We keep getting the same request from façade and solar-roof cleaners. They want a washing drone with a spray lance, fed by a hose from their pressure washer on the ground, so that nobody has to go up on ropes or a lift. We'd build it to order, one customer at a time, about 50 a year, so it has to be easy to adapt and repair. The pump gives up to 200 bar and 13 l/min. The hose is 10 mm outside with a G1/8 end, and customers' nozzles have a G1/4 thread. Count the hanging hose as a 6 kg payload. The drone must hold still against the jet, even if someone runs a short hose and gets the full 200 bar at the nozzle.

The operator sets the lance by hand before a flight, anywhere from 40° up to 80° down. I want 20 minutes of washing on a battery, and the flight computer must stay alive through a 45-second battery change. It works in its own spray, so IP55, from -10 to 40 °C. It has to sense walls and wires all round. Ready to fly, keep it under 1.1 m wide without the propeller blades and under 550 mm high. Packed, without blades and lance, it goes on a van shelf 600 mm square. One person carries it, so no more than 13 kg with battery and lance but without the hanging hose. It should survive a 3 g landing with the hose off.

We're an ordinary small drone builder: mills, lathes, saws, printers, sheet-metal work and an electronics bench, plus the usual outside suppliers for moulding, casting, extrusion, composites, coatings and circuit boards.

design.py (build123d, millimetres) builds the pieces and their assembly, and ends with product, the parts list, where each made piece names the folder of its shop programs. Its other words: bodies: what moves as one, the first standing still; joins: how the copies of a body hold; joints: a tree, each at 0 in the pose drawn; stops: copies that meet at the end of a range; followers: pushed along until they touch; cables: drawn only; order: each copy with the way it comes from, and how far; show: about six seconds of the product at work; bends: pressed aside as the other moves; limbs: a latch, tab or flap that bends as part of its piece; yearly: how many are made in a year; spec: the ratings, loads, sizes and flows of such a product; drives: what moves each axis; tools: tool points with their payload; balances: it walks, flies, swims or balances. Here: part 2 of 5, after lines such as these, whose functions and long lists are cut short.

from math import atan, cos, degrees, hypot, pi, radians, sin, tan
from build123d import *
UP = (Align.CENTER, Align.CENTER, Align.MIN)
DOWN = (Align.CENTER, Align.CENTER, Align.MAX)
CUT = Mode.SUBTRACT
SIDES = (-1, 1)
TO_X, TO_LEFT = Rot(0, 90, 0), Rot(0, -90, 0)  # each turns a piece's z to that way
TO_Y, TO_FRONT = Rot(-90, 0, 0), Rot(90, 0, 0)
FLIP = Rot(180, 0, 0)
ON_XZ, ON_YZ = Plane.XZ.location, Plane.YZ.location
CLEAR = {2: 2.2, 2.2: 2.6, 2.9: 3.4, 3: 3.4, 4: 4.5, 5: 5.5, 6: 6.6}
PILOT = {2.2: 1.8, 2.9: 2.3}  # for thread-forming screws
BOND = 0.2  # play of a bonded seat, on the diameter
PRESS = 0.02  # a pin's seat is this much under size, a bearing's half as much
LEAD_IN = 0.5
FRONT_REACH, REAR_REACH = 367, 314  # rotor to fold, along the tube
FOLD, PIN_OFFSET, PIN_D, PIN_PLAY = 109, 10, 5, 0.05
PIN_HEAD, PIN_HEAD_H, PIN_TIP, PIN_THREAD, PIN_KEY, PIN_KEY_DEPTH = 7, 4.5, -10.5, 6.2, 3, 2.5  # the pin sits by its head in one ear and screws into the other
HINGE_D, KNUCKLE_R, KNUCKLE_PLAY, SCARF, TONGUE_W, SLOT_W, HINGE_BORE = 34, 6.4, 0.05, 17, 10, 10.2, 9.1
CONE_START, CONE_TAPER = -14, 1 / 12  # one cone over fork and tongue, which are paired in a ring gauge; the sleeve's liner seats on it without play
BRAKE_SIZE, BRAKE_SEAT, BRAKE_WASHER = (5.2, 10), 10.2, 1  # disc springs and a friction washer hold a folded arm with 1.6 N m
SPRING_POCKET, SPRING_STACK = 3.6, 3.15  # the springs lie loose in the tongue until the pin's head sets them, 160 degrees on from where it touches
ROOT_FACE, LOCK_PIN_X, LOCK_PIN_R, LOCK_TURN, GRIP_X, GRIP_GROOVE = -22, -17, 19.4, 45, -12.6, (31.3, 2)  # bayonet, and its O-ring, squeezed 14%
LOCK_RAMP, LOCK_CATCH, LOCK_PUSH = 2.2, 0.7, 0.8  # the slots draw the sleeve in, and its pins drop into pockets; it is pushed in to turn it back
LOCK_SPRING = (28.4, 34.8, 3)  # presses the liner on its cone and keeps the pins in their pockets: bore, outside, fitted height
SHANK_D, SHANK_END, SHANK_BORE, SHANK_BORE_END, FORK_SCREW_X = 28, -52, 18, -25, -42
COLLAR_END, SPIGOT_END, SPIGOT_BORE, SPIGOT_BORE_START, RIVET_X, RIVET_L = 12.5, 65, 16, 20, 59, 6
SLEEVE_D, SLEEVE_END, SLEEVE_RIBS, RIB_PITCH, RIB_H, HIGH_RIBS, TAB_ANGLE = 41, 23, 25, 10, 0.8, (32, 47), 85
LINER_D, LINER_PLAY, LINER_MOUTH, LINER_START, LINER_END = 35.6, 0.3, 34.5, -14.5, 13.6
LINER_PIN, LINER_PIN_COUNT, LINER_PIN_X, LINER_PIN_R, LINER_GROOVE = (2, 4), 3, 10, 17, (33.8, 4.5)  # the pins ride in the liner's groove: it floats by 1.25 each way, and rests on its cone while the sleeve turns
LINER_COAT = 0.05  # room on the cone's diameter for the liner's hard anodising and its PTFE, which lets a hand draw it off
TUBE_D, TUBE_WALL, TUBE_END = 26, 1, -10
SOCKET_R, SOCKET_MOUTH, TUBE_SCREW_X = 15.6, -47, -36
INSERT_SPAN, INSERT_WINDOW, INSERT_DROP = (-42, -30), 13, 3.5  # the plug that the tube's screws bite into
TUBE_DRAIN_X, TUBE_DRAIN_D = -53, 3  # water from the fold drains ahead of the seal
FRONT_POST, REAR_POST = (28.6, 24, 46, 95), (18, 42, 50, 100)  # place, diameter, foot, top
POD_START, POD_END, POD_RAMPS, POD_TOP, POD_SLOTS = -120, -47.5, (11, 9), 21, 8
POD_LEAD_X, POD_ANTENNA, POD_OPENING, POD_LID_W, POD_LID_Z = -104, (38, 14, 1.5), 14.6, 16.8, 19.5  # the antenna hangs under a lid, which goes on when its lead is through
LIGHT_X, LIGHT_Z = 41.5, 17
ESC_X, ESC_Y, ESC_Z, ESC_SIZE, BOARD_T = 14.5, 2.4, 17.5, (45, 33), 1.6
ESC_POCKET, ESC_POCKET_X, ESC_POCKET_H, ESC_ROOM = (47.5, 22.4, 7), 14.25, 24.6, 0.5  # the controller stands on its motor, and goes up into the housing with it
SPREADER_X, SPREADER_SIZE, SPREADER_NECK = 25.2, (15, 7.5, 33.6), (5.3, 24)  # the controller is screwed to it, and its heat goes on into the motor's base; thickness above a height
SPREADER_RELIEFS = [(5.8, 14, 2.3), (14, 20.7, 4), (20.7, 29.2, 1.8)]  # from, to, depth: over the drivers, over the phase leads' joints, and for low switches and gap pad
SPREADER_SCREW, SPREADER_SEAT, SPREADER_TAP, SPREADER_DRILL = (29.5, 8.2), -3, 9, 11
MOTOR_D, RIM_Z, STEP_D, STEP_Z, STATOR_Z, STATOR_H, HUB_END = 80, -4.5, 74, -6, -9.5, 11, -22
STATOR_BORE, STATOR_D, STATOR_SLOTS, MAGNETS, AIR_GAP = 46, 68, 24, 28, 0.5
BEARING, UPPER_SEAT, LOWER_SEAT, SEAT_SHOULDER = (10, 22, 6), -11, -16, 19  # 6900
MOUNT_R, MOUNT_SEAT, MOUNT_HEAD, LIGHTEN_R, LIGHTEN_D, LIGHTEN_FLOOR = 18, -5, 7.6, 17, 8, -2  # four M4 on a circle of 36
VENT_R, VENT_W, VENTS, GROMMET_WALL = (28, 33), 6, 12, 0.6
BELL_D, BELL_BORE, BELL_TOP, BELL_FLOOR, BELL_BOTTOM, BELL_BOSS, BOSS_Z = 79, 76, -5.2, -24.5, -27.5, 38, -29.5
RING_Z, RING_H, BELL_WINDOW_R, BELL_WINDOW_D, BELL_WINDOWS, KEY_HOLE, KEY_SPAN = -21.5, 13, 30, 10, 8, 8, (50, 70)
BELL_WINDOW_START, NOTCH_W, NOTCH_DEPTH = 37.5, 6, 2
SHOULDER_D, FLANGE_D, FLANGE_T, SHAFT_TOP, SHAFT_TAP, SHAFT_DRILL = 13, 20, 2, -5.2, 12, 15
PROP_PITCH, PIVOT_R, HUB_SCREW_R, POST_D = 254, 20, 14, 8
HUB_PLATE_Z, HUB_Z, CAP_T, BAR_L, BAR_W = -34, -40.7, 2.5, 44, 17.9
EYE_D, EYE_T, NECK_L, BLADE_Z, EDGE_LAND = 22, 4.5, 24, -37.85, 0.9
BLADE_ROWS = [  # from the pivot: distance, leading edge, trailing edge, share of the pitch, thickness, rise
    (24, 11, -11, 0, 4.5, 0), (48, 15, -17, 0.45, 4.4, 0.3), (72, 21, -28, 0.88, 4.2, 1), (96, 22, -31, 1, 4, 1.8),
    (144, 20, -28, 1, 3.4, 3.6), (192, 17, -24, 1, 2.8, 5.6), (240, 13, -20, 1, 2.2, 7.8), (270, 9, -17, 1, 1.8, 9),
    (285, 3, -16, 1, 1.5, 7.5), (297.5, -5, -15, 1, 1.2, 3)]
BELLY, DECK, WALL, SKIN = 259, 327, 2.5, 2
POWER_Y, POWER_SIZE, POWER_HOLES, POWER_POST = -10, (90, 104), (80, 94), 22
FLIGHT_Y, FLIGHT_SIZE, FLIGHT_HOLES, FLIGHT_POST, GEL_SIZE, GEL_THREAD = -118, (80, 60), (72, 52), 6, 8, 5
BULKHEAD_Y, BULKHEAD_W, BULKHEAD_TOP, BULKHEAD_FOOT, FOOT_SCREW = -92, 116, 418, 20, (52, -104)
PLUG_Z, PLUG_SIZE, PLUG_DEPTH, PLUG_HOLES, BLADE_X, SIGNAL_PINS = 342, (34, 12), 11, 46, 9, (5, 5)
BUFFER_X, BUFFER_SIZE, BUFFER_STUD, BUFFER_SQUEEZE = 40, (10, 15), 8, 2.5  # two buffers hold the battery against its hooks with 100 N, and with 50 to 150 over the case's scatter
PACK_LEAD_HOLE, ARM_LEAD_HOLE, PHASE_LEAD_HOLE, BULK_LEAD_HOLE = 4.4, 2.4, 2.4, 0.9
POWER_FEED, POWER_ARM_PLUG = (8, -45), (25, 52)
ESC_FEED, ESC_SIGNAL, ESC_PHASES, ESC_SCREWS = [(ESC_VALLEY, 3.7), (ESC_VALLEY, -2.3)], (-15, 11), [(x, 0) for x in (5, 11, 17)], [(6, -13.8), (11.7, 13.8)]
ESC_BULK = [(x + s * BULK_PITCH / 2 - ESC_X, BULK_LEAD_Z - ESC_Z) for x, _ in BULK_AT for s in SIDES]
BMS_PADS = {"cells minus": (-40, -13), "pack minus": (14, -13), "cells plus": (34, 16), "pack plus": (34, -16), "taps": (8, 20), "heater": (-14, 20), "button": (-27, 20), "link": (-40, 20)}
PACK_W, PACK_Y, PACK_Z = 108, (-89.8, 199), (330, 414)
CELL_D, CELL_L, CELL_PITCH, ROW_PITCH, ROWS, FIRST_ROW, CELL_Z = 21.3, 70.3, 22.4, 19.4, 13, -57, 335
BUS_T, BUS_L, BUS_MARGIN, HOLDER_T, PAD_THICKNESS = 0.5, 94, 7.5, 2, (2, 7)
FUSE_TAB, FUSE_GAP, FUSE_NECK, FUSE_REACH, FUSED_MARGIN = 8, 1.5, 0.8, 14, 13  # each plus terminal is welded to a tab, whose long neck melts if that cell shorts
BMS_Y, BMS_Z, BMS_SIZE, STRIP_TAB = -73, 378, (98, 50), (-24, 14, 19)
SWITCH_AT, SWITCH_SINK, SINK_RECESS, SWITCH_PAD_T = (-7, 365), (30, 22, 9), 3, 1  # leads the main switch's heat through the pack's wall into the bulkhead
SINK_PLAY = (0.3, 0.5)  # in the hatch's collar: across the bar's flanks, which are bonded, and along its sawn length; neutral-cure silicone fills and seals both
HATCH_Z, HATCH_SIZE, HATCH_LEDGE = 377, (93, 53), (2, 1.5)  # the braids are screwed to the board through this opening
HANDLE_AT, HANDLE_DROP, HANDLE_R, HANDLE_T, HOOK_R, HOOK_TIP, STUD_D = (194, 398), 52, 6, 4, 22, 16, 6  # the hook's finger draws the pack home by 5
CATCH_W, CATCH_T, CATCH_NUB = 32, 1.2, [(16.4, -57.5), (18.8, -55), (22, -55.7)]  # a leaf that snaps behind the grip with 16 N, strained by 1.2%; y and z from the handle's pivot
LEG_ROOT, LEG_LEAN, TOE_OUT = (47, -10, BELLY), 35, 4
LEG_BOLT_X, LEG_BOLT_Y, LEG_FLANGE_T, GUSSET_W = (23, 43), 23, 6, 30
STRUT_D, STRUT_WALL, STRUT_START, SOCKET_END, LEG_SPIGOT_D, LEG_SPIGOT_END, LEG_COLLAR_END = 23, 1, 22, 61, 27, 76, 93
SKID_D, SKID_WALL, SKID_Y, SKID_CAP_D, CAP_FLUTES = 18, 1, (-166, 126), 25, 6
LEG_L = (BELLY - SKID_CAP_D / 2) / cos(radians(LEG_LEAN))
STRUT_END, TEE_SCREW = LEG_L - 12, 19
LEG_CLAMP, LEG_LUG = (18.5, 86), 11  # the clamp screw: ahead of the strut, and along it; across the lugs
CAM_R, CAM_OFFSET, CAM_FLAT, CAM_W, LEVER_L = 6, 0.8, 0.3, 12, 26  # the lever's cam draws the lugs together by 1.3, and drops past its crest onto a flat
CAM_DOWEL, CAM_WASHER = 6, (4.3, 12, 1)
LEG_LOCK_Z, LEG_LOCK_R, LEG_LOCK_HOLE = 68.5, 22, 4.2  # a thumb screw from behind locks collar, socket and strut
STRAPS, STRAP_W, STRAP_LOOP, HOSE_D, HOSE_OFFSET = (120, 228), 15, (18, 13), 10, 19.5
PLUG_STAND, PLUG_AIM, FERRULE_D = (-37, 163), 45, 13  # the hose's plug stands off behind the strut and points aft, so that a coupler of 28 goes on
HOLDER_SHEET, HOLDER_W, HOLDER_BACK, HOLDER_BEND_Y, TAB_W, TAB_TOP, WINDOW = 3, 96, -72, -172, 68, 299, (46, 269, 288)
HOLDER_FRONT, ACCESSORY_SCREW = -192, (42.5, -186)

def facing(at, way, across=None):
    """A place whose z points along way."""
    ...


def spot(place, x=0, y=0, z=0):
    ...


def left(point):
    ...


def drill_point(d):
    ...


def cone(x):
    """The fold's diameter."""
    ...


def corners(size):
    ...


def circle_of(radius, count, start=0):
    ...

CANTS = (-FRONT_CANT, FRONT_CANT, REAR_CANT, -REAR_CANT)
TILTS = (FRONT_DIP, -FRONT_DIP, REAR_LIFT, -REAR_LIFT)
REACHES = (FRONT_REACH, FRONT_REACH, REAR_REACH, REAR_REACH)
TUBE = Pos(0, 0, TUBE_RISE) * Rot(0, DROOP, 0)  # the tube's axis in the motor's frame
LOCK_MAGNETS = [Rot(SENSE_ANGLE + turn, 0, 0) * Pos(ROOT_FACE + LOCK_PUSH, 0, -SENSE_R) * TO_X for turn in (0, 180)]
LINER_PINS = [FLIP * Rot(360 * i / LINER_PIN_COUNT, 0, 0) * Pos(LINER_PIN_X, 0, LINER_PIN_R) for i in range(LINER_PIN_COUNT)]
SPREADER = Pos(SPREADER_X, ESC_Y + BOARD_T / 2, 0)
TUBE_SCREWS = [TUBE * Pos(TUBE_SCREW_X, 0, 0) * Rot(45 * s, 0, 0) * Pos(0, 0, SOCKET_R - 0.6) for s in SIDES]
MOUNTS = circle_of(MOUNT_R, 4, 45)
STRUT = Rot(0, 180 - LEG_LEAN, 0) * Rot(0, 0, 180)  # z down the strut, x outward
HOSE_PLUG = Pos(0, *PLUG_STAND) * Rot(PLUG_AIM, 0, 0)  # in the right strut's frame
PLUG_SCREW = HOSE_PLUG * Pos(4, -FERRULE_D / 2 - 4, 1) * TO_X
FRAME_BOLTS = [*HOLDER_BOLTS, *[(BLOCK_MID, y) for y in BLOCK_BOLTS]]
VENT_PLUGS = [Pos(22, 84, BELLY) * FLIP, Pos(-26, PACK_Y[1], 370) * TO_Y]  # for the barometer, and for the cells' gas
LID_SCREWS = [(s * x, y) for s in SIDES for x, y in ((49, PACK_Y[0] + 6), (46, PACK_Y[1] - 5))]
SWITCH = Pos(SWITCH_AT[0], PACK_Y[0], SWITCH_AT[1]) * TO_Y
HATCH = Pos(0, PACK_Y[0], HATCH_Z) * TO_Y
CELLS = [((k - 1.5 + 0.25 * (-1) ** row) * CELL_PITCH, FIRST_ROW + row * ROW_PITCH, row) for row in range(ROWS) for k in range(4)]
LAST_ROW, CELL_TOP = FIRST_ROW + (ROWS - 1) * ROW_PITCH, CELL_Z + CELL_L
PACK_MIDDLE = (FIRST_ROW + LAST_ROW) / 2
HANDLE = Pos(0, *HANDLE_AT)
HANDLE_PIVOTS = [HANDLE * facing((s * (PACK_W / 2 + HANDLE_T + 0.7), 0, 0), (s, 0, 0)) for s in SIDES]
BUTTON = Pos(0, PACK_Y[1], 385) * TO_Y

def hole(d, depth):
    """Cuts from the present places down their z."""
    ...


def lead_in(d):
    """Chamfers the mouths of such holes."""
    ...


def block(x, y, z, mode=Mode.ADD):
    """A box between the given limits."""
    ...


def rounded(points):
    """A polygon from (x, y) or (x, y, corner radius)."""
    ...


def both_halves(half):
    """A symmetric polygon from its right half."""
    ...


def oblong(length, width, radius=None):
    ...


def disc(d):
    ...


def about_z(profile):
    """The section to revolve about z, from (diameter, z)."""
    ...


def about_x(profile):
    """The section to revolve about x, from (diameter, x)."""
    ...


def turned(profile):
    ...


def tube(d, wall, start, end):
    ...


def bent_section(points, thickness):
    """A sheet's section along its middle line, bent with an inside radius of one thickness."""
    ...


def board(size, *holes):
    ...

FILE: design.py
def make_power_board():
    return board(POWER_SIZE, (3.2, corners(POWER_HOLES)), (PACK_LEAD_HOLE, [left(POWER_FEED), POWER_FEED]))


def make_flight_board():
    return board(FLIGHT_SIZE, (3.2, corners(FLIGHT_HOLES)))


def make_motor_board():
    return board(ESC_SIZE, (ARM_LEAD_HOLE, ESC_FEED), (PHASE_LEAD_HOLE, ESC_PHASES), (BULK_LEAD_HOLE, ESC_BULK), (CLEAR[2], ESC_SCREWS))


def make_battery_board():
    return board(BMS_SIZE, (PACK_LEAD_HOLE, list(BMS_PADS.values())[:4]))


# Battery

def make_battery_case():
    length, middle, top = PACK_Y[1] - PACK_Y[0], sum(PACK_Y) / 2, PACK_Z[1] - WALL
    with BuildPart() as case:
        extrude(Pos(0, middle, PACK_Z[0]) * oblong(PACK_W, length, 3), top - PACK_Z[0])
        chamfer(case.faces().sort_by(Axis.Z)[0].edges(), 1)
        extrude(Pos(0, middle, PACK_Z[0]) * oblong(PACK_W + 4, length - 24, 3), 4)
        extrude(Pos(0, middle, PACK_Z[0] + WALL) * oblong(PACK_W - 2 * SKIN, length - 2 * SKIN, 1.5), 90, mode=CUT)
        for x, y in LID_SCREWS:
            with Locations((x, y, top)):
                Box(PACK_W - 3 - 2 * abs(x), 8.2, 20, align=DOWN)
                hole(PILOT[2.9], 9)
        for s in SIDES:
            # Slot for the board; the handle's pivot and its upper stop
            block((s * (BMS_SIZE[0] / 2 - 2), s * (PACK_W / 2 - 1)), (BMS_Y - BOARD_T - 2, BMS_Y + 2), (BMS_Z - BMS_SIZE[1] / 2 - 3, top - 8))
            block((s * (PACK_W / 2 - 11), s * (PACK_W / 2 + 4.4)), (PACK_Y[1] - 2.5, PACK_Y[1] + 7), (HANDLE_AT[1] + HANDLE_R + 0.03, top))
        # The plug's backstop takes the push of the blades
        block((-12, 12), (PACK_Y[0] + PLUG_DEPTH, PACK_Y[0] + PLUG_DEPTH + 9), (PACK_Z[0], PLUG_Z + 2))
        with Locations(*HANDLE_PIVOTS):
            hole(PILOT[2.9], HANDLE_T + 11)
            hole(STUD_D + 0.1, HANDLE_T + 1.7)
        block((-BMS_SIZE[0] / 2 - 0.2, BMS_SIZE[0] / 2 + 0.2), (BMS_Y - BOARD_T - 0.1, BMS_Y + 0.1), (BMS_Z - BMS_SIZE[1] / 2, top), CUT)
        extrude(Pos(0, PACK_Y[0], PLUG_Z) * ON_XZ * oblong(PLUG_SIZE[0] + BOND, PLUG_SIZE[1] + BOND, 2), SKIN + 0.1, both=True, mode=CUT)
        # The hatch's seat, and cups for the buffers
        (width, height), (ledge, depth) = HATCH_SIZE, HATCH_LEDGE
        extrude(HATCH * oblong(width + 2 * ledge, height + 2 * ledge, 4), SKIN + depth)
        extrude(HATCH * oblong(width + BOND, height + BOND, 3), SKIN, mode=CUT)
        extrude(HATCH * oblong(width - 2 * ledge, height - 2 * ledge, 1.5), SKIN + depth, mode=CUT)
        cup, floor = BUFFER_SIZE[0] + 1.6, BULKHEAD_Y + BUFFER_SIZE[1] - BUFFER_SQUEEZE - PACK_Y[0]
        with Locations(*[Pos(s * BUFFER_X, PACK_Y[0], PLUG_Z) * TO_FRONT for s in SIDES]):
            Cylinder(cup / 2 + 1.6, floor + 3.2, align=DOWN)
            hole(cup, floor)
            lead_in(cup)
        with Locations(BUTTON, VENT_PLUGS[1]):
            hole(12 + BOND, SKIN)
        (foot, face), _, (tip, crest) = CATCH_NUB
        root = PACK_Y[1] - HANDLE_AT[0] - 1
        extrude(HANDLE * ON_YZ * rounded([(root, face), *CATCH_NUB, (tip, crest - CATCH_T), (foot + 2, face - CATCH_T), (root, face - CATCH_T)]), CATCH_W / 2, both=True)
    return case.part


def make_battery_hatch():
    """A collar holds the switch's sink."""
    width, height = SWITCH_SINK[0] + SINK_PLAY[0], SWITCH_SINK[1] + SINK_PLAY[1]
    with BuildPart() as hatch:
        extrude(HATCH * oblong(*HATCH_SIZE, 3), SKIN)
        extrude(HATCH * oblong(*[size - 2 * (HATCH_LEDGE[0] + BOND) for size in HATCH_SIZE], 1.5), SKIN + HATCH_LEDGE[1])
        extrude(SWITCH * oblong(width + 2.4, height + 2.4, 1), SINK_RECESS + 4)
        extrude(SWITCH * oblong(width, height, 0.1), SINK_RECESS + 4, mode=CUT)
    return hatch.part


def make_switch_sink():
    with BuildPart() as sink:
        Box(*SWITCH_SINK, align=UP)
    return sink.part


def make_battery_lid():
    with BuildPart() as lid:
        extrude(Pos(0, sum(PACK_Y) / 2, PACK_Z[1]) * oblong(PACK_W, PACK_Y[1] - PACK_Y[0], 3), -WALL)
        chamfer(lid.faces().sort_by(Axis.Z)[-1].edges(), 1)
        with Locations(*[(x, y, PACK_Z[1]) for x, y in LID_SCREWS]):
            hole(CLEAR[2.9], WALL)
            hole(6, 1.2)
    return lid.part


PIVOT_BORE, PIVOT_FOOT, PIVOT_HEAD, PIVOT_TOP, PIVOT_EDGE = 3.2, -HANDLE_T - 1.7, 10, 1, 0.3
PIVOT_SHANK = [(STUD_D - 2 * PIVOT_EDGE, PIVOT_FOOT), (STUD_D, PIVOT_FOOT + PIVOT_EDGE), (STUD_D, 0), (PIVOT_HEAD, 0)]


def make_handle_pivot():
    return turned([(PIVOT_BORE, PIVOT_FOOT), *PIVOT_SHANK, (PIVOT_HEAD, PIVOT_TOP - PIVOT_EDGE), (PIVOT_HEAD - 2 * PIVOT_EDGE, PIVOT_TOP), (PIVOT_BORE, PIVOT_TOP)])


def make_cell_holder():
    with BuildPart() as holder:
        extrude(Pos(0, PACK_MIDDLE) * oblong(PACK_W - 2 * SKIN - 0.4, LAST_ROW - FIRST_ROW + CELL_D + 3.4, 2), HOLDER_T)
        with Locations(*[(x, y, HOLDER_T) for x, y, _ in CELLS]):
            hole(CELL_D + BOND, HOLDER_T)
    return holder.part


def flat(outline, thickness):
    with BuildPart() as piece:
        extrude(outline, thickness)
    return piece.part


def fuse_slots(places, turn):
    """A slot round each weld tab, which runs on along both sides of its neck."""
    with BuildSketch() as slots:
        with Locations(*[Pos(*at) * Rot(0, 0, turn) for at in places]):
            Circle(FUSE_TAB / 2 + FUSE_GAP)
            with Locations(*[(FUSE_REACH / 2, s * (FUSE_NECK + FUSE_GAP) / 2) for s in SIDES]):
                SlotOverall(FUSE_REACH, FUSE_GAP)
            Circle(FUSE_TAB / 2, mode=CUT)
            Rectangle(FUSE_REACH, FUSE_NECK, align=(Align.MIN, Align.CENTER), mode=CUT)
    return slots.sketch


def make_bus_plate():
    return flat(oblong(BUS_L, ROW_PITCH + 2 * BUS_MARGIN, 3) - fuse_slots([(x, -ROW_PITCH / 2) for x, _, _ in CELLS[:4]], 90), BUS_T)


def strip_outline(outer):
    x, width, reach = STRIP_TAB
    half, m = BUS_L / 2, BUS_MARGIN
    return rounded([(half, -outer, 3), (half, m, 3), (-half, m, 3), (-half, -outer, 3), (x - width / 2, -outer, 2), (x - width / 2, -reach, 2), (x + width / 2, -reach, 2), (x + width / 2, -outer, 2)])


def make_end_strip():
    return flat(strip_outline(BUS_MARGIN), BUS_T)


def make_fused_strip():
    return flat(strip_outline(FUSED_MARGIN) - fuse_slots([(-x, 0) for x, _, _ in CELLS[-4:]], 0), BUS_T)


def make_floor_pad():
    return flat(oblong(BUS_L, ROWS * ROW_PITCH, 3), PAD_THICKNESS[0])


def make_lid_pad():
    return flat(oblong(14, ROWS * ROW_PITCH, 3), PAD_THICKNESS[1])


def make_battery_handle():
    r, inner = HANDLE_R, PACK_W / 2 + 0.6
    grip = (PACK_Y[1] - HANDLE_AT[0] + 9, -HANDLE_DROP)
    catch, floor = -HOOK_R - STUD_D / 2 - 0.02, -STUD_D / 2 - 0.03
    side = rounded([(r, r, r - 0.1), (catch + 8, r), (catch + 8, floor, 1), (catch, floor, 1), (catch, HOOK_TIP - 1), (catch - 1, HOOK_TIP, 0.8), (catch - 3, HOOK_TIP, 1), (catch - 7, 0, 10), (catch - 7, -9, 5), (-r, -9, 4),
                    (-r, -30, 10), (grip[0] - r, grip[1] - r, 4), (grip[0] + r, grip[1] - r, 4), (grip[0] + r, grip[1] + r, 6), (r, -26, 10)])
    with BuildPart() as handle:
        for s in SIDES:
            extrude(Pos(s * inner, 0, 0) * ON_YZ * side, HANDLE_T, dir=(s, 0, 0))
        extrude(Pos(0, *grip) * ON_YZ * oblong(9, 10, 3), inner + 1, both=True)
        with Locations(Pos(PACK_W, 0, 0) * TO_X):
            hole(STUD_D + 0.4, 2 * PACK_W)
    return handle.part


# Arm fold

KNUCKLE_END, SPIGOT_D = KNUCKLE_R + 0.5, TUBE_D - 2 * TUBE_WALL - BOND
FORK_DRILLED, TONGUE_DRILLED = SHANK_BORE_END - drill_point(SHANK_BORE - HINGE_BORE), SPIGOT_BORE_START + drill_point(SPIGOT_BORE - HINGE_BORE)
GRIP_SPAN = [GRIP_X + s * GRIP_GROOVE[1] / 2 for s in SIDES]
FORK_SHANK = [(SHANK_D - 2, SHANK_END), (SHANK_D, SHANK_END + 1), (SHANK_D, ROOT_FACE), (HINGE_D, ROOT_FACE)]
FORK_PROFILE = [(SHANK_BORE, SHANK_END), *FORK_SHANK, (HINGE_D, CONE_START), (cone(GRIP_SPAN[0]), GRIP_SPAN[0]), *[(GRIP_GROOVE[0], x) for x in GRIP_SPAN], (cone(GRIP_SPAN[1]), GRIP_SPAN[1]),
                (cone(KNUCKLE_END), KNUCKLE_END), (HINGE_BORE, KNUCKLE_END), (HINGE_BORE, SHANK_BORE_END), (SHANK_BORE, FORK_DRILLED)]
TONGUE_SPIGOT = [(SPIGOT_D - 1.2, SPIGOT_END), (SPIGOT_D, SPIGOT_END - 0.6), (SPIGOT_D, COLLAR_END), (cone(COLLAR_END) - 1, COLLAR_END), (cone(COLLAR_END - 0.5), COLLAR_END - 0.5)]
TONGUE_PROFILE = [(SPIGOT_BORE, SPIGOT_END), *TONGUE_SPIGOT, (cone(-KNUCKLE_END), -KNUCKLE_END), (HINGE_BORE, -KNUCKLE_END), (HINGE_BORE, SPIGOT_BORE_START), (SPIGOT_BORE, TONGUE_DRILLED)]
BRAKE_FLOORS = (TONGUE_W / 2 - SPRING_POCKET, BRAKE_WASHER - SLOT_W / 2)
PIN_SHOULDER = BRAKE_FLOORS[0] + SPRING_STACK
PIN_TOP, PIN_JOURNAL, PIN_EDGE = PIN_SHOULDER + PIN_HEAD_H, PIN_HEAD - PIN_PLAY, 0.3
PIN_SHANK = [(PIN_D - 2 * LEAD_IN, PIN_TIP), (PIN_D, PIN_TIP + LEAD_IN), (PIN_D, PIN_SHOULDER), (PIN_JOURNAL, PIN_SHOULDER)]


def scarf(y, play=0.0):
    """x of the slanting face on which the two halves close; at full fold the same faces meet the other's flank."""
    slant = radians(SCARF)
    return (KNUCKLE_R + play + (y - PIN_OFFSET) * sin(slant)) / cos(slant)


def knuckle_edge(way):
    """The end of an ear: butt face, slant and round nose. way is 1 for the fork, -1 for the tongue."""
    slant, far = radians(SCARF), HINGE_D / 2 + 2
    with BuildLine() as edge:
        Polyline((0, -far), (0, PIN_OFFSET - KNUCKLE_R / sin(slant)), (way * KNUCKLE_R * cos(slant), PIN_OFFSET - KNUCKLE_R * sin(slant)))
        ThreePointArc((way * KNUCKLE_R * cos(slant), PIN_OFFSET - KNUCKLE_R * sin(slant)), (way * KNUCKLE_R, PIN_OFFSET), (0, PIN_OFFSET + KNUCKLE_R))
        Line((0, PIN_OFFSET + KNUCKLE_R), (-way * 3, PIN_OFFSET + KNUCKLE_R + 0.1))
    return edge.wire()


def hinge_half(profile, way, slabs):
    far = HINGE_D / 2 + 2
    with BuildSketch() as waste:
        with BuildLine():
            add(knuckle_edge(way))
            Polyline((-way * 3, PIN_OFFSET + KNUCKLE_R + 0.1), (-way * 3, far), (way * 12, far), (way * 12, -far), (0, -far))
        make_face()
    relief = rounded([(-way * scarf(far, KNUCKLE_PLAY), far), (way * 12, far), (way * 12, -far), (-way * scarf(-far, KNUCKLE_PLAY), -far)])
    with BuildPart() as half:
        revolve(about_x(profile), Axis.X)
        extrude(waste.face(), far, both=True, mode=CUT)
        for low, high in slabs:
            extrude(Pos(0, 0, low) * relief, high - low, mode=CUT)
        with Locations((LOCK_PIN_X if way > 0 else RIVET_X, 0, far)):
            hole(3 - PRESS, 2 * far)
    return half.part


def make_hinge_fork():
    with BuildPart() as fork:
        add(hinge_half(FORK_PROFILE, 1, [(-SLOT_W / 2, SLOT_W / 2)]))
        with Locations((0, PIN_OFFSET, HINGE_D)):
            hole(PIN_HEAD, HINGE_D)
            hole(PIN_D, 2 * HINGE_D)
        with Locations(Pos(FORK_SCREW_X, SHANK_D / 2, 0) * TO_Y):
            hole(4, 9)
    return fork.part


def make_hinge_tongue():
    with BuildPart() as tongue:
        add(hinge_half(TONGUE_PROFILE, -1, [(TONGUE_W / 2, HINGE_D), (-HINGE_D, -TONGUE_W / 2)]))
        with Locations((0, PIN_OFFSET, 0)):
            Cylinder((PIN_D + PIN_PLAY) / 2, TONGUE_W, mode=CUT)
        with Locations(Pos(0, PIN_OFFSET, BRAKE_FLOORS[0]) * FLIP, Pos(0, PIN_OFFSET, BRAKE_FLOORS[1])):
            hole(BRAKE_SEAT, TONGUE_W / 2)
    return tongue.part


def make_hinge_pin():
    floor = PIN_TOP - PIN_KEY_DEPTH
    with BuildPart() as pin:
        revolve(about_z([(0, PIN_TIP), *PIN_SHANK, (PIN_JOURNAL, PIN_TOP - PIN_EDGE), (PIN_JOURNAL - 2 * PIN_EDGE, PIN_TOP),
                         (PIN_KEY, PIN_TOP), (PIN_KEY, floor - LEAD_IN), (0, floor - LEAD_IN - drill_point(PIN_KEY))]), Axis.Z)
        extrude(Pos(0, 0, floor) * hexagon(PIN_KEY + PIN_PLAY), PIN_KEY_DEPTH, mode=CUT)
    return pin.part


LOCK_SEAT = LOCK_PIN_X - 1.51  # where the locked pin bears


def bayonet_section(angle, floor):
    """Across the slot, so many degrees on from the locked pin. Its flank toward the mouth is the ramp."""
    ramp = LOCK_SEAT + LOCK_CATCH + LOCK_RAMP * angle / LOCK_TURN
    return Rot(angle, 0, 0) * ON_XZ * rounded([(ramp, 16), (LINER_START, 16), (LINER_START, floor), (ramp, floor)])

def make_lock_sleeve():
    mouth, bore, floor, seat = ROOT_FACE + LOCK_PUSH, LINER_D + LINER_PLAY, LOCK_PIN_R + 0.4, LINER_END + LOCK_SPRING[2]
    with BuildPart() as sleeve:
        revolve(about_x([(bore + 1.2, mouth), (SLEEVE_D + 2 * RIB_H, mouth, 0.5), (SLEEVE_D + 2 * RIB_H, mouth + 6.5), (SLEEVE_D, mouth + 7.5), (SLEEVE_D, 15, 12), (34, SLEEVE_END, 1), (TUBE_D + 0.6, SLEEVE_END),
                         (TUBE_D + 0.6, seat), (bore, seat), (bore, mouth + 0.6)]), Axis.X)
        # Fine ribs, two high ones on each side of the smooth top, and index tabs
        fan = (SLEEVE_RIBS - 1) * RIB_PITCH
        with Locations(TO_X * Pos(0, 0, mouth + 8)), PolarLocations(SLEEVE_D / 2, SLEEVE_RIBS, -fan / 2, fan, endpoint=True):
            Box(2 * RIB_H, 1.8, 25, align=UP)
        for s in SIDES:
            with Locations(*[Rot(angle * s, 0, 0) * Pos(-3, 0, SLEEVE_D / 2 + 0.3) for angle in HIGH_RIBS]):
                Box(30, 2.6, 2.4)
            with Locations(Rot(TAB_ANGLE * s, 0, 0) * Pos(mouth + 2.5, 0, SLEEVE_D / 2 + 0.6)):
                Box(5, 4, 3)
        # Bosses for the magnets, and scallops for the fingers
        with Locations(*LOCK_MAGNETS):
            Cylinder(2.4, 4, align=UP)
            Cylinder((3 + BOND / 2) / 2, 2, align=UP, mode=CUT)
        with Locations(TO_X * Pos(0, 0, SLEEVE_END + 1.5)), PolarLocations(19.6, 6):
            Sphere(4.6, mode=CUT)
        with Locations(*LINER_PINS):
            Cylinder((LINER_PIN[0] + BOND / 2) / 2, LINER_PIN[1] + 1, align=UP, mode=CUT)
        # Two ramped bayonet slots, each of which ends in a pocket
        pocket = rounded([(LOCK_SEAT, -1.55, 1.54), (LINER_START, -1.55), (LINER_START, 1.55), (LOCK_SEAT, 1.55, 1.54)])
        for start in (0, 180):
            loft([Rot(start, 0, 0) * bayonet_section(angle, floor) for angle in (-LOCK_TURN, -30, -15, 0)], mode=CUT)
            extrude(Rot(start, 0, 0) * Pos(0, 0, floor + 0.05) * pocket, -4, mode=CUT)
            with Locations(Rot(start - LOCK_TURN, 0, 0) * Pos(LINER_START, -0.2, floor - 0.05)):
                Box(8, 3.5, 4, align=(Align.MAX, Align.CENTER, Align.MAX), mode=CUT)
    return sleeve.part


LINER_INSIDE = [(LINER_MOUTH, LINER_START), *[(cone(x) + LINER_COAT, x) for x in (LINER_START + 1.5, LINER_END)]]
LINER_SPAN = [LINER_PIN_X + s * LINER_GROOVE[1] / 2 for s in SIDES]


def make_sleeve_liner():
    with BuildPart() as liner:
        revolve(about_x([*LINER_INSIDE, (LINER_D, LINER_END), (LINER_D, LINER_START)]), Axis.X)
        revolve(about_x([*[(LINER_GROOVE[0], x) for x in LINER_SPAN], *[(SLEEVE_D, x) for x in reversed(LINER_SPAN)]]), Axis.X, mode=CUT)
    return liner.part


def make_tube_insert():
    """Bonded flush with the tube's end; the harness passes under the screws."""
    start, end = INSERT_SPAN
    with BuildPart() as insert:
        revolve(about_x([(0, start), (SPIGOT_D - 1, start), (SPIGOT_D, start + LEAD_IN), (SPIGOT_D, TUBE_END), (SPIGOT_D - 2.4, TUBE_END), (SPIGOT_D - 2.4, end), (0, end)]), Axis.X)
        with Locations(Pos(end, 0, -INSERT_DROP) * TO_X):
            hole(INSERT_WINDOW, end - start)
        with Locations(*[Pos(TUBE_SCREW_X, 0, 0) * Rot(45 * s, 0, 0) * Pos(0, 0, SPIGOT_D / 2) for s in SIDES]):
            hole(PILOT[2.9], 7.2)
    return insert.part


def arm_tube(reach, pod):
    """Along x, in the frame of the motor's end of the arm."""
    with BuildPart() as arm:
        extrude(Pos(COLLAR_END - reach, 0, 0) * ON_YZ * (disc(TUBE_D) - disc(TUBE_D - 2 * TUBE_WALL)), reach - COLLAR_END + TUBE_END)
        for place, d in arm_holes(reach, pod):
            with Locations(place):
                hole(d, 3)
    return arm.part


def arm_holes(reach, pod):
    top = Pos(0, 0, TUBE_D / 2)
    holes = [(Pos(TUBE_SCREW_X, 0, 0) * Rot(45 * s, 0, 0) * top, CLEAR[2.9]) for s in SIDES]
    rolls = [tilt - cant for tilt, cant, r in zip(TILTS, CANTS, REACHES) if r == reach]
    holes += [(Pos(RIVET_X - reach, 0, 0) * Rot(roll + 180, 0, 0) * top, 3) for roll in rolls]  # one for a left arm, one for a right arm
    holes += [(Pos(TUBE_DRAIN_X, 0, 0) * FLIP * top, TUBE_DRAIN_D)]
    return holes + [(Pos(POD_LEAD_X, 0, 0) * top, 7)] * pod


def make_front_tube():
    return arm_tube(FRONT_REACH, True)


def make_rear_tube():
    return arm_tube(REAR_REACH, False)


def pod_section(x, r, top, crest):
    with BuildSketch() as section:
        with BuildLine():
            ThreePointArc((-r, 0), (0, -r), (r, 0))
            FilletPolyline((r, 0), (r, top - crest), (r - 0.8 * crest, top), (0.8 * crest - r, top), (-r, top - crest), (-r, 0), radius=2.5)
        make_face()
    return Pos(x, 0, 0) * ON_YZ * section.face()


POD_SPAN = (POD_START + POD_RAMPS[0], POD_END - POD_RAMPS[1])


def pod_solid():
    r = TUBE_D / 2 + 1.4
    with BuildPart() as pod:
        loft([pod_section(POD_START, r, r + 0.3, 9.5), pod_section(POD_SPAN[0], r + 0.2, POD_TOP, 6), pod_section(POD_SPAN[1], r + 0.2, POD_TOP + 1, 6), pod_section(POD_END, r, r + 0.3, 9.5)], ruled=True)
    return pod.part


def make_pod_lid():
    with BuildPart() as lid:
        add(pod_solid())
        extrude(Pos(sum(POD_SPAN) / 2, 0, POD_LID_Z) * oblong(POD_SPAN[1] - POD_SPAN[0] - 1 - BOND, POD_LID_W - BOND, 2), 5, mode=Mode.INTERSECT)
    return lid.part


def make_arm_pod():
    length = POD_SPAN[1] - POD_SPAN[0]
    with BuildPart() as pod:
        add(pod_solid())
        with Locations(Pos(POD_END, 0, 0) * TO_X):
            hole(TUBE_D + BOND, POD_END - POD_START)
        # The antenna's room, the seat of its lid, and the tube's drain
        extrude(Pos(sum(POD_SPAN) / 2, 0, 0) * oblong(length - 3, POD_OPENING, 1), POD_LID_Z, mode=CUT)
        extrude(Pos(sum(POD_SPAN) / 2, 0, POD_LID_Z) * oblong(length - 1, POD_LID_W, 2), 5, mode=CUT)
        with Locations((TUBE_DRAIN_X, 0, 0)):
            hole(TUBE_DRAIN_D + 1, TUBE_D)
        # A row of slots in a shallow recess on each shoulder
        middle = (POD_START + POD_END) / 2 + 1
        for s in SIDES:
            shoulder = facing((middle, s * 12.2, POD_TOP - 2.5), (0, s * 0.78, 0.625), (-s, 0, 0))
            extrude(shoulder * both_halves([(22, 2.2, 0.5), (25, -2.2, 0.5)]), 0.7, both=True, mode=CUT)
        with Locations((middle, 0, POD_TOP - 2.5)), GridLocations(5.4, 25, POD_SLOTS, 2):
            Box(3.6, 4.4, 2.4, mode=CUT)
    return pod.part


# Motor housing, in the motor's frame

def housing(post):
    x, d, foot, _ = post
    nose = MOTOR_D / 2 + 0.6
    with BuildPart() as shell:
        extrude(Pos(4.5, 0) * oblong(69, 41), 2.5)
        loft([Pos(6.3, 0, 0) * oblong(68.6, 36.4), Pos(7.3, 0, 24) * oblong(66.6, 30)])
        end = x - 4
        revolve(TUBE * about_x([(0, SOCKET_MOUTH), (2 * SOCKET_R, SOCKET_MOUTH, 1.2), (2 * SOCKET_R, end + SOCKET_R, SOCKET_R - 0.5), (0, end + SOCKET_R)]), Axis.X.located(TUBE))
        if d < 2 * SOCKET_R:
            loft([Pos(nose - a - 0.1, 0, z) * Face(Wire([Edge.make_ellipse(a, b)])) for z, a, b in ((28, 19, 13.4), (34, 15.6, 12.6), (40, 12.9, 12.1), (foot, d / 2 + 0.01, d / 2))])
        else:
            # It waists in under the cap on the inboard side
            loft([Pos(nose - 23.4, 0, 1) * disc(46), Pos(x + 0.2, 0, 26) * disc(d + 1), Pos(x + 1.9, 0, foot - 9) * disc(d - 3), Pos(x, 0, foot - 2) * disc(d), Pos(x, 0, foot) * disc(d)], ruled=True)
        with Locations((x, 0, foot)):
            Cylinder(d / 2 - 1.9, 5, align=UP)
        extrude(Pos(LIGHT_X, 0, LIGHT_Z) * ON_YZ * oblong(15, 28), -8)
        with Locations(*[TUBE * Pos(SOCKET_MOUTH + 4 + 6 * k, 0, -SOCKET_R) for k in range(2)]):
            Box(2.4, 8, 4)
        with Locations(*TUBE_SCREWS):
            Cylinder(4.2, 3.6)
        seam = SOCKET_MOUTH + 6
        revolve(TUBE * about_x([(2 * SOCKET_R - 1, seam), (2 * SOCKET_R + 1, seam), (2 * SOCKET_R + 1, seam + 0.8), (2 * SOCKET_R - 1, seam + 0.8)]), Axis.X.located(TUBE), mode=CUT)
        # The room for the motor's controller
        with BuildPart(mode=CUT):
            extrude(Pos(ESC_POCKET_X, 0) * oblong(*ESC_POCKET), ESC_POCKET_H)
            revolve(TUBE * about_x([(0, TUBE_END - 1), (24.4, TUBE_END - 1), (24.4, end + 12, 11.5), (0, end + 12)]), Axis.X.located(TUBE))
            waist = 1.9 * (d > 2 * SOCKET_R)
            with Locations((x + waist, 0, 11)):
                Cylinder(d / 2 - 2.6 - waist, foot - 13, align=UP)
            with Locations(*MOUNTS):
                Cylinder(5, 11, align=UP, mode=CUT)
        with Locations((ESC_X, ESC_Y, 0)):
            Box(ESC_SIZE[0] + 2 * ESC_ROOM, BOARD_T + 2 * ESC_ROOM, ESC_Z + ESC_SIZE[1] / 2 + ESC_ROOM, align=UP, mode=CUT)
        with Locations(SPREADER):
            Box(SPREADER_SIZE[0] + 2 * ESC_ROOM, SPREADER_NECK[0] + ESC_ROOM, SPREADER_SIZE[2] + ESC_ROOM, align=(Align.CENTER, Align.MIN, Align.MIN), mode=CUT)
        with Locations(TUBE * Pos(TUBE_END, 0, 0) * TO_X):
            hole(TUBE_D + BOND, 40)
        with Locations(*MOUNTS):
            Cylinder(2.5, 9.5, align=UP, mode=CUT)
        with Locations(*TUBE_SCREWS):
            hole(CLEAR[2.9], 4)
            Cylinder(3.1, 4, align=UP, mode=CUT)
        with Locations((x, 0, foot + 5)):
            hole(8 + BOND, 8)
        extrude(Pos(LIGHT_X, 0, LIGHT_Z) * ON_YZ * oblong(9.2, 20.2), -6, mode=CUT)
    return shell.part


def make_front_housing():
    return housing(FRONT_POST)


def make_rear_housing():
    return housing(REAR_POST)


SPREADER_FOOT_HOLE = (SPREADER_SCREW[0] - SPREADER_X, SPREADER_SCREW[1] - SPREADER.position.Y, 0)
SPREADER_HOLES = [(ESC_X + x - SPREADER_X, 0, ESC_Z + z) for x, z in ESC_SCREWS]


def make_heat_spreader():
    """y = 0 is the face of the two ribs that the board is screwed to."""
    width, thickness, height = SPREADER_SIZE
    with BuildPart() as spreader:
        block((-width / 2, width / 2), (0, thickness), (0, height))
        for low, high, depth in SPREADER_RELIEFS:
            block((-width, width), (0, depth), (low, high), CUT)
        block((-width, width), (SPREADER_NECK[0], thickness), (SPREADER_NECK[1], height), CUT)
        with Locations(*[Pos(at) * TO_FRONT for at in SPREADER_HOLES]):
            hole(2, thickness)
        with Locations(Pos(SPREADER_FOOT_HOLE) * FLIP):
            hole(3, SPREADER_TAP)
            hole(2.5, SPREADER_DRILL)
    return spreader.part


def antenna_cap(post, taper):
    _, d, foot, top = post
    h = top - foot
    return turned([(d - 3.6, 0), (d, 0), (d - taper, h, 1.5), (0, h), (0, h - 1.6), (d - taper - 3.2, h - 1.6), (d - 3.6, 6)])


def make_radio_post():
    return antenna_cap(FRONT_POST, 2.6)


def make_navigation_cap():
    return antenna_cap(REAR_POST, 1.5)


def make_light_lens():
    with BuildPart() as lens:
        extrude(oblong(13, 26), 3)
        fillet(lens.faces().sort_by(Axis.Z)[-1].edges(), 2)
        extrude(oblong(9, 20), -2.5)
    return lens.part


# Motor

# Turned sections, in runs from a free end inward
SEAT_D, STATOR_SEAT_D, BELL_SEAT_D, SHAFT_END = BEARING[1] - PRESS / 2, STATOR_BORE - 0.04, SHOULDER_D + 0.04, BOSS_Z - FLANGE_T
BASE_STEPS = [(STATOR_SEAT_D - 1, HUB_END), (STATOR_SEAT_D, HUB_END + LEAD_IN), (STATOR_SEAT_D, STATOR_Z), (STATOR_BORE + 3, STATOR_Z), (STATOR_BORE + 3, STEP_Z), (STEP_D, STEP_Z), (STEP_D, RIM_Z), (MOTOR_D, RIM_Z)]
BASE_EDGE = [(MOTOR_D - 5, 0), (MOTOR_D, -2)]
BASE_LOWER_BORE = [(SEAT_D + 1, HUB_END), (SEAT_D, HUB_END + LEAD_IN), (SEAT_D, LOWER_SEAT), (SEAT_SHOULDER, LOWER_SEAT)]
BASE_UPPER_BORE = [(SEAT_D + 1, 0), (SEAT_D, -LEAD_IN), (SEAT_D, UPPER_SEAT), (SEAT_SHOULDER, UPPER_SEAT)]
BELL_CUP = [(BELL_BORE + 0.6, BELL_TOP), (BELL_BORE, BELL_TOP - 0.3), (BELL_BORE, RING_Z), (BELL_BORE - 3, RING_Z), (BELL_BORE - 3, BELL_FLOOR)]
BELL_BACK = [(BELL_BOSS, BOSS_Z), (BELL_BOSS, BELL_BOTTOM), (BELL_D - 3, BELL_BOTTOM), (BELL_D, BELL_BOTTOM + 1.5)]
SHAFT_SEATS = [(BEARING[0] - 1, SHAFT_TOP), (BEARING[0], SHAFT_TOP - LEAD_IN), (BEARING[0], HUB_END), (BELL_SEAT_D - 0.6, HUB_END), (BELL_SEAT_D, HUB_END - LEAD_IN), (BELL_SEAT_D, BOSS_Z), (FLANGE_D, BOSS_Z)]
SHAFT_EDGE = [(FLANGE_D - 0.8, SHAFT_END), (FLANGE_D, SHAFT_END + 0.4)]
SHAFT_HOLE = [(6, SHAFT_TOP), (6, SHAFT_TOP - SHAFT_TAP), (5, SHAFT_TOP - SHAFT_TAP), (5, SHAFT_TOP - SHAFT_DRILL), (0, SHAFT_TOP - SHAFT_DRILL - drill_point(5))]
SPACER = (13, 10.2, UPPER_SEAT - LOWER_SEAT)  # outside, bore, length
HUB_SCREWS, PIVOTS, BELL_VENTS = circle_of(HUB_SCREW_R, 2, 15), [(0, s * PIVOT_R) for s in SIDES], circle_of(BELL_WINDOW_R, BELL_WINDOWS, BELL_WINDOW_START)
REGISTER_D, REGISTER_DEPTH = FLANGE_D + 0.06, FLANGE_T + 0.2


def make_motor_base():
    with BuildPart() as base:
        revolve(about_z([*BASE_STEPS, *BASE_EDGE[::-1], *BASE_UPPER_BORE, *BASE_LOWER_BORE[::-1]]), Axis.Z)
        with BuildSketch():
            with PolarLocations(sum(VENT_R) / 2, VENTS):
                SlotCenterToCenter(VENT_R[1] - VENT_R[0], VENT_W)
        extrude(amount=STEP_Z, mode=CUT)
        with Locations(*MOUNTS):
            hole(CLEAR[4], -HUB_END)
        with Locations(*[(x, y, MOUNT_SEAT) for x, y in MOUNTS]):
            hole(MOUNT_HEAD, -HUB_END)
        with Locations(*[(x, y, LIGHTEN_FLOOR) for x, y in circle_of(LIGHTEN_R, 4)]):  # blind, so that no spray reaches the controller
            hole(LIGHTEN_D, -HUB_END)
        with Locations(SPREADER_SCREW):
            hole(CLEAR[3], -STEP_Z)
        with Locations((*SPREADER_SCREW, SPREADER_SEAT)):
            hole(6, SPREADER_SEAT - STEP_Z)
    return base.part


def key_slot():
    """The key reaches the motor's screws through four of these."""
    with BuildSketch() as slot:
        SlotArc(Edge.make_circle(MOUNT_R, start_angle=KEY_SPAN[0], end_angle=KEY_SPAN[1]), KEY_HOLE)
    return slot.face()


def make_motor_bell():
    with BuildPart() as bell:
        revolve(about_z([*BELL_CUP, (SHOULDER_D, BELL_FLOOR), (SHOULDER_D, BOSS_Z), *BELL_BACK, (BELL_D, BELL_TOP)]), Axis.Z)
        for places, d in ((BELL_VENTS, BELL_WINDOW_D), (HUB_SCREWS, 4)):
            with Locations(*[(x, y, BELL_FLOOR) for x, y in places]):
                hole(d, BELL_FLOOR - BOSS_Z)
        for turn in range(0, 360, 90):
            extrude(Pos(0, 0, BOSS_Z) * Rot(0, 0, turn) * key_slot(), BELL_FLOOR - BOSS_Z, dir=(0, 0, 1), mode=CUT)
        # A notch runs from each window out through the lower edge
        with Locations((0, 0, BELL_BOTTOM)), PolarLocations(BELL_WINDOW_R, BELL_WINDOWS, BELL_WINDOW_START):
            Box(BELL_D / 2, NOTCH_W, 2 * NOTCH_DEPTH, align=(Align.MIN, Align.CENTER, Align.CENTER), mode=CUT)
    return bell.part


def make_motor_shaft():
    return turned([*SHAFT_SEATS, *SHAFT_EDGE[::-1], (0, SHAFT_END), *SHAFT_HOLE[::-1]])


def make_bearing_spacer():
    return tube(SPACER[0], (SPACER[0] - SPACER[1]) / 2, 0, SPACER[2])


# Propeller

def hub_outline():
    x, y = BAR_L / 2, PIVOT_R + 9.5
    return rounded([(x, -12, 6), (x, 12, 6), (7, y, 7), (-7, y, 7), (-x, 12, 6), (-x, -12, 6), (-7, -y, 7), (7, -y, 7)])


def make_propeller_hub():
    with BuildPart() as hub:
        extrude(Pos(0, 0, BOSS_Z) * hub_outline(), HUB_Z - BOSS_Z)
        for s in SIDES:
            block((-BAR_L, BAR_L), (s * BAR_W / 2, s * BAR_L), (HUB_Z, HUB_PLATE_Z), CUT)
        with Locations(*[(x, y, HUB_PLATE_Z) for x, y in PIVOTS]):
            Cylinder(POST_D / 2, HUB_PLATE_Z - HUB_Z, align=DOWN)
        with Locations((0, 0, BOSS_Z)):
            hole(REGISTER_D, REGISTER_DEPTH)
            lead_in(REGISTER_D)
            with Locations(*PIVOTS):
                hole(4, BOSS_Z - HUB_Z)
            with Locations(*HUB_SCREWS):
                hole(CLEAR[4], BOSS_Z - HUB_Z)
    return hub.part


def cap_outline():
    with BuildSketch() as cap:
        add(hub_outline())
        with Locations(*PIVOTS, *HUB_SCREWS):
            Circle(CLEAR[4] / 2, mode=CUT)
        Circle(6, mode=CUT)
    return cap.face()


def make_hub_cap():
    return flat(cap_outline(), CAP_T)


def blade_rows(count=24):
    """Stations at even steps on a smooth curve through the named ones."""
    rows = BLADE_ROWS
    rates = [[(v - u) / (b[0] - a[0]) for u, v in zip(a, b)] for a, b in zip(rows, rows[1:])]
    slopes = [[1, *[0] * 5], *([2 * p * q / (p + q) if p * q > 0 else 0 for p, q in zip(a, b)] for a, b in zip(rates, rates[1:])), rates[-1]]
    for i in range(count):
        x = rows[0][0] + (rows[-1][0] - rows[0][0]) * i / (count - 1)
        k = max(j for j in range(len(rows) - 1) if rows[j][0] <= x)
        h = rows[k + 1][0] - rows[k][0]
        t = (x - rows[k][0]) / h
        yield [(1 + 2 * t) * (1 - t) ** 2 * a + t * (1 - t) ** 2 * h * p + t * t * (3 - 2 * t) * b + t * t * (t - 1) * h * q for a, b, p, q in zip(rows[k], rows[k + 1], slopes[k], slopes[k + 1])]


def blade_line(row, hand, side):
    """Points from the leading edge back: the upper face (side 1), the camber line (0) or the lower face (-1)."""
    x, lead, trail, share, thick, rise = row
    slope, foil = share * PROP_PITCH / (2 * pi * (x + PIVOT_R)), min(1.4 * share, 1)
    points = []
    for u, full in ((0, 0), (0.06, 0.55), (0.16, 0.88), (0.3, 1), (0.5, 0.88), (0.75, 0.5), (1, 0)):
        y = lead + (trail - lead) * u
        camber = foil * 0.12 * (lead - trail) * u * (1 - u)
        depth = thick * (1 - foil) + foil * (EDGE_LAND + (thick - EDGE_LAND) * full)
        points.append(Vector(x, hand * y, rise + slope * y + camber + side * depth / 2))
    return points


def through(points):
    return Edge.make_spline(points, parameters=[0, 0.06, 0.16, 0.3, 0.5, 0.75, 1])


def blade(hand):
    sections = []
    for row in blade_rows():
        upper, lower = blade_line(row, hand, 1), blade_line(row, hand, -1)
        sections.append(Face(Wire([through(upper), Edge.make_line(upper[-1], lower[-1]), through(lower), Edge.make_line(lower[0], upper[0])])))
    with BuildPart() as wing:
        loft(sections)
        extrude(rounded([(NECK_L, -EYE_D / 2), (NECK_L, EYE_D / 2), (-EYE_D / 2 + 1, EYE_D / 2, EYE_D / 2 - 1), (-EYE_D / 2 + 1, -EYE_D / 2, EYE_D / 2 - 1)]), EYE_T / 2, both=True)
        Cylinder(POST_D / 2 + 0.1, EYE_T, mode=CUT)
    return wing.part


def make_anticlockwise_blade():
    return blade(1)


def make_clockwise_blade():
    with BuildPart() as wing:
        add(mirror(blade(1), Plane.XZ, mode=Mode.PRIVATE))
    return wing.part


# Legs, with x outward

def make_leg_socket():
    x = [v - LEG_ROOT[0] for v in LEG_BOLT_X]
    with BuildPart() as socket:
        revolve(STRUT * about_z([(0, -14), (32, -14), (32, SOCKET_END, 1), (LEG_SPIGOT_D, SOCKET_END), (LEG_SPIGOT_D, LEG_SPIGOT_END - 0.6), (LEG_SPIGOT_D - 1.2, LEG_SPIGOT_END), (0, LEG_SPIGOT_END)]), Axis.Z.located(STRUT))
        extrude(ON_XZ * rounded([(x[0] - 5, 0), (x[0] - 5, -12, 4), (9, -47, 5), (22, -44), (0, 0)]), GUSSET_W / 2, both=True)
        extrude(Pos(x[0] + 15, 0) * oblong(44, 2 * LEG_BOLT_Y + 14, 6), -LEG_FLANGE_T)
        block((-50, 50), (-50, 50), (0, 40), CUT)
        # The bore's floor is level, and so keys the mitred end of the strut
        with BuildPart(mode=CUT):
            with Locations(STRUT):
                Cylinder((STRUT_D + 0.3) / 2, LEG_SPIGOT_END, align=UP)
            block((-50, 50), (-50, 50), (-STRUT_START * cos(radians(LEG_LEAN)), 40), CUT)
        with Locations(*[(v, s * LEG_BOLT_Y, 0) for v in x for s in SIDES]):
            hole(CLEAR[4], LEG_FLANGE_T)
        with Locations(STRUT * Pos(0, 0, LEG_LOCK_Z) * TO_Y):
            Cylinder(CLEAR[4] / 2, 2 * LEG_SPIGOT_D, mode=CUT)
    return socket.part


def make_right_collar():
    """Along z, down the strut, with y ahead. The lever's cam bears on the outer lug; in the inner one a key reaches the screw, and sets the clamp."""
    ahead, z = LEG_CLAMP
    with BuildPart() as collar:
        revolve(about_z([(LEG_SPIGOT_D + 0.1, SOCKET_END + 0.6), (34, SOCKET_END + 0.6, 0.8), (33, z - 3, 2), (29.5, z - 1), (29, LEG_COLLAR_END, 0.8), (STRUT_D + 0.1, LEG_COLLAR_END), (STRUT_D + 0.1, LEG_SPIGOT_END + 0.5),
                         (LEG_SPIGOT_D + 0.1, LEG_SPIGOT_END + 0.5)]), Axis.Z)
        lug = rounded([(14, z - 14), (ahead + 5.5, z - 4, 5), (ahead + 5.5, z + 5.5, 5), (12, z + 6), (12, z - 7), (14, z - 8)])
        extrude(Pos(LEG_LUG / 2, 0, 0) * ON_YZ * lug, LEG_LUG + 2.5, dir=(-1, 0, 0))
        block((13, 17), (-4, 4), (z, z + 5))  # a stub for the finger that pulls against the lever
        block((-0.8, 0.8), (0, 40), (0, 100), CUT)
        with Locations(Pos(LEG_LUG / 2, ahead, z) * TO_X):
            hole(CLEAR[4], LEG_LUG)
            Box(2 * CAM_R + 3, CAM_W + 0.6, 12, align=UP, mode=CUT)
        with Locations(Pos(-LEG_LUG / 2, ahead, z) * TO_LEFT):
            Cylinder(3.8, 8, align=UP, mode=CUT)
        with Locations(Pos(0, -LEG_LOCK_R, LEG_LOCK_Z) * TO_FRONT):
            Cylinder(5, LEG_LOCK_R - 15, align=DOWN)
            hole(5, 8)
            hole(CLEAR[4], 12)
    return collar.part


def make_left_collar():
    with BuildPart() as collar:
        add(mirror(make_right_collar(), Plane.XZ, mode=Mode.PRIVATE))
    return collar.part


def hexagon(across):
    return rounded(circle_of(across / 2 / cos(pi / 6), 6))


CAM_RISE = CAM_R + CAM_OFFSET - CAM_FLAT


def make_leg_lever():
    """Shut, about the dowel that it turns on; the flat of its cam looks down."""
    top = CAM_R - CAM_OFFSET
    with BuildPart() as lever:
        with Locations(Pos(0, 0, -CAM_OFFSET) * TO_Y):
            Cylinder(CAM_R, CAM_W)
        extrude(ON_XZ * rounded([(0, top), (10, top - 1, 20), (LEVER_L, 1, 1), (LEVER_L, -1.6, 1), (10, 0, 6), (0, -3)]), CAM_W / 2 - 1.5, both=True)
        block((-CAM_R, CAM_R), (-CAM_W, CAM_W), (-CAM_RISE, -2 * CAM_R), CUT)
        block((-2 * CAM_R, CLEAR[4] / 2), (-CLEAR[4] / 2, CLEAR[4] / 2), (-2 * CAM_R, 2 * CAM_R), CUT)
        with Locations(TO_Y):
            Cylinder(CAM_DOWEL / 2 + 0.1, CAM_W, mode=CUT)
    return lever.part


def make_leg_strut():
    with BuildPart() as strut:
        extrude(disc(STRUT_D) - disc(STRUT_D - 2 * STRUT_WALL), STRUT_END)
        split(bisect_by=Plane((0, 0, STRUT_START), z_dir=(-sin(radians(LEG_LEAN)), 0, cos(radians(LEG_LEAN)))))
        with Locations(Pos(-STRUT_D / 2, 0, LEG_L - TEE_SCREW) * TO_LEFT):
            hole(CLEAR[2.9], 3)
        with Locations(Pos(0, 0, LEG_LOCK_Z) * TO_Y):
            Cylinder(LEG_LOCK_HOLE / 2, 2 * STRUT_D, mode=CUT)
    return strut.part


def strap_loop(grow):
    with BuildSketch() as loop:
        Circle(STRUT_D / 2 + grow)
        with Locations((0, -STRAP_LOOP[0])):
            Circle(STRAP_LOOP[1] / 2 + grow)
        make_hull()
    return loop.face()


def make_plug_holder():
    """Lies behind the right strut under both straps, and clamps the plug's ferrule."""
    start, end, r = STRAPS[0] - STRAP_W / 2, STRAPS[1] + STRAP_W / 2, FERRULE_D / 2
    heel, toe = (tuple(spot(HOSE_PLUG, 0, r + 1.5, along)[1:]) for along in (-10, 12))
    with BuildPart() as holder:
        block((-6, 6), (-STRUT_D / 2 + 2, HOSE_D / 2 - HOSE_OFFSET), (start, end))
        # A saddle fills each strap's loop; in the upper one lies the hose
        for z, reach in zip(STRAPS, (HOSE_OFFSET + 1, 2 * HOSE_OFFSET)):
            extrude(Pos(0, 0, z) * (strap_loop(0) & Pos(0, -9 - (reach - 9) / 2) * oblong(30, reach - 9, 0.1)), STRAP_W / 2, both=True)
        with Locations((0, -HOSE_OFFSET, STRAPS[0])):
            Cylinder(HOSE_D / 2, STRAP_W, mode=CUT)
        extrude(ON_YZ * rounded([(-13, heel[1]), heel, toe, (-13, toe[1] + 20)]), 3, both=True)
        with Locations(HOSE_PLUG * Pos(0, 0, 1)):
            Cylinder(r + 3, 22)
            with Locations((0, -r - 3.5, 0)):
                Box(8, 9, 9)
            Cylinder(r + 0.05, 22, mode=CUT)
            with Locations((1.5, -r - 4, 0)):
                Box(1, 12, 22, mode=CUT)
        with Locations(PLUG_SCREW):
            hole(PILOT[2.9], 8)
            hole(CLEAR[2.9], 2.5)
        Cylinder(STRUT_D / 2, STRUT_END, align=UP, mode=CUT)
    return holder.part


def make_right_tee():
    """About the point where strut and skid meet."""
    up = STRUT * FLIP
    with BuildPart() as tee:
        with Locations(Rot(0, 0, TOE_OUT) * TO_Y):
            Cylinder(SKID_D / 2 + 2.5, 44)
            chamfer(tee.edges().filter_by(GeomType.CIRCLE), 1)
        revolve(up * about_z([(0, 0), (20, 0), (27.5, 12, 8), (27.5, 26, 0.8), (STRUT_D + BOND, 26), (STRUT_D + BOND, LEG_L - STRUT_END), (STRUT_D - 2 * STRUT_WALL - BOND, LEG_L - STRUT_END),
                              (STRUT_D - 2 * STRUT_WALL - BOND, 49), (STRUT_D - 2 * STRUT_WALL - 2, 50), (14, 50), (14, 25), (0, 25)]), Axis.Z.located(up))
        with Locations(Rot(0, 0, TOE_OUT) * TO_Y):
            Cylinder((SKID_D + BOND) / 2, 50, mode=CUT)
        with Locations(STRUT * Pos(-13.2, 0, -TEE_SCREW) * TO_LEFT):
            hole(PILOT[2.9], 14)
            hole(CLEAR[2.9], 2)
            Cylinder(3.1, 3, align=UP, mode=CUT)
    return tee.part


def make_left_tee():
    with BuildPart() as tee:
        add(mirror(make_right_tee(), Plane.YZ, mode=Mode.PRIVATE))
    return tee.part


def make_skid():
    return tube(SKID_D, SKID_WALL, *SKID_Y)


def make_skid_cap():
    """z = 0 is the end of the skid."""
    with BuildPart() as cap:
        revolve(about_z([(SKID_D - 0.5, 0), (SKID_D - 0.5, -12), (SKID_CAP_D - 2, -12), (SKID_CAP_D - 1.6, -8), (SKID_CAP_D, -7), (SKID_CAP_D - 0.6, 4, 2.5), (0, 4), (0, 0)]), Axis.Z)
        with Locations((0, 0, -5)), PolarLocations(SKID_CAP_D / 2 + 0.5, CAP_FLUTES):
            Cone(1, 2, 9, align=UP, mode=CUT)
    return cap.part


# Wash kit

HOLDER_HOLES = [*[(x, y, CLEAR[4]) for x, y in FRAME_BOLTS], *[(x, y, CLEAR[4]) for x, y in (left(ACCESSORY_SCREW), ACCESSORY_SCREW)], *[(s * 22, -100, 20) for s in SIDES]]
TAB_HOLES = [(s * x, z, 3) for s in SIDES for x, z in ((26, 292), (28.5, 277))]


def holder_floor():
    half, notch = HOLDER_W / 2, TAB_W / 2
    side = [(notch, HOLDER_BEND_Y), (notch, HOLDER_BEND_Y + 3, 1.4), (notch + 3, HOLDER_BEND_Y + 3, 1.4), (notch + 3, HOLDER_FRONT, 2), (half, HOLDER_FRONT, 4), (half, HOLDER_BACK, 6)]
    return [*side, *map(left, reversed(side))]


def tab_window():
    half, low, high = WINDOW[0] / 2, *WINDOW[1:]
    return [(half, low, 1.5), (half, high, 8), (-half, high, 8), (-half, low, 1.5)]


def make_holder_plate():
    t, z = HOLDER_SHEET, BELLY - HOLDER_SHEET / 2
    upright = Pos(0, HOLDER_BEND_Y - t, 0) * ON_XZ
    with BuildPart() as holder:
        extrude(Pos(0, 0, BELLY) * rounded(holder_floor()), -t)
        extrude(ON_YZ * bent_section([(HOLDER_BEND_Y + 1, z), (HOLDER_BEND_Y - 1.5 * t, z), (HOLDER_BEND_Y - 1.5 * t, BELLY + t + 1)], t), TAB_W / 2, both=True)
        extrude(upright * rounded([(TAB_W / 2, BELLY + t), (TAB_W / 2, TAB_TOP, 11), (-TAB_W / 2, TAB_TOP, 11), (-TAB_W / 2, BELLY + t)]), t)
        extrude(upright * rounded(tab_window()), t, mode=CUT)
        for x, z, d in TAB_HOLES:
            extrude(upright * Pos(x, z) * disc(d), t, mode=CUT)
        for x, y, d in HOLDER_HOLES:
            with Locations((x, y, BELLY)):
                hole(d, t)
    return holder.part


UNDER = BELLY - HOLDER_SHEET
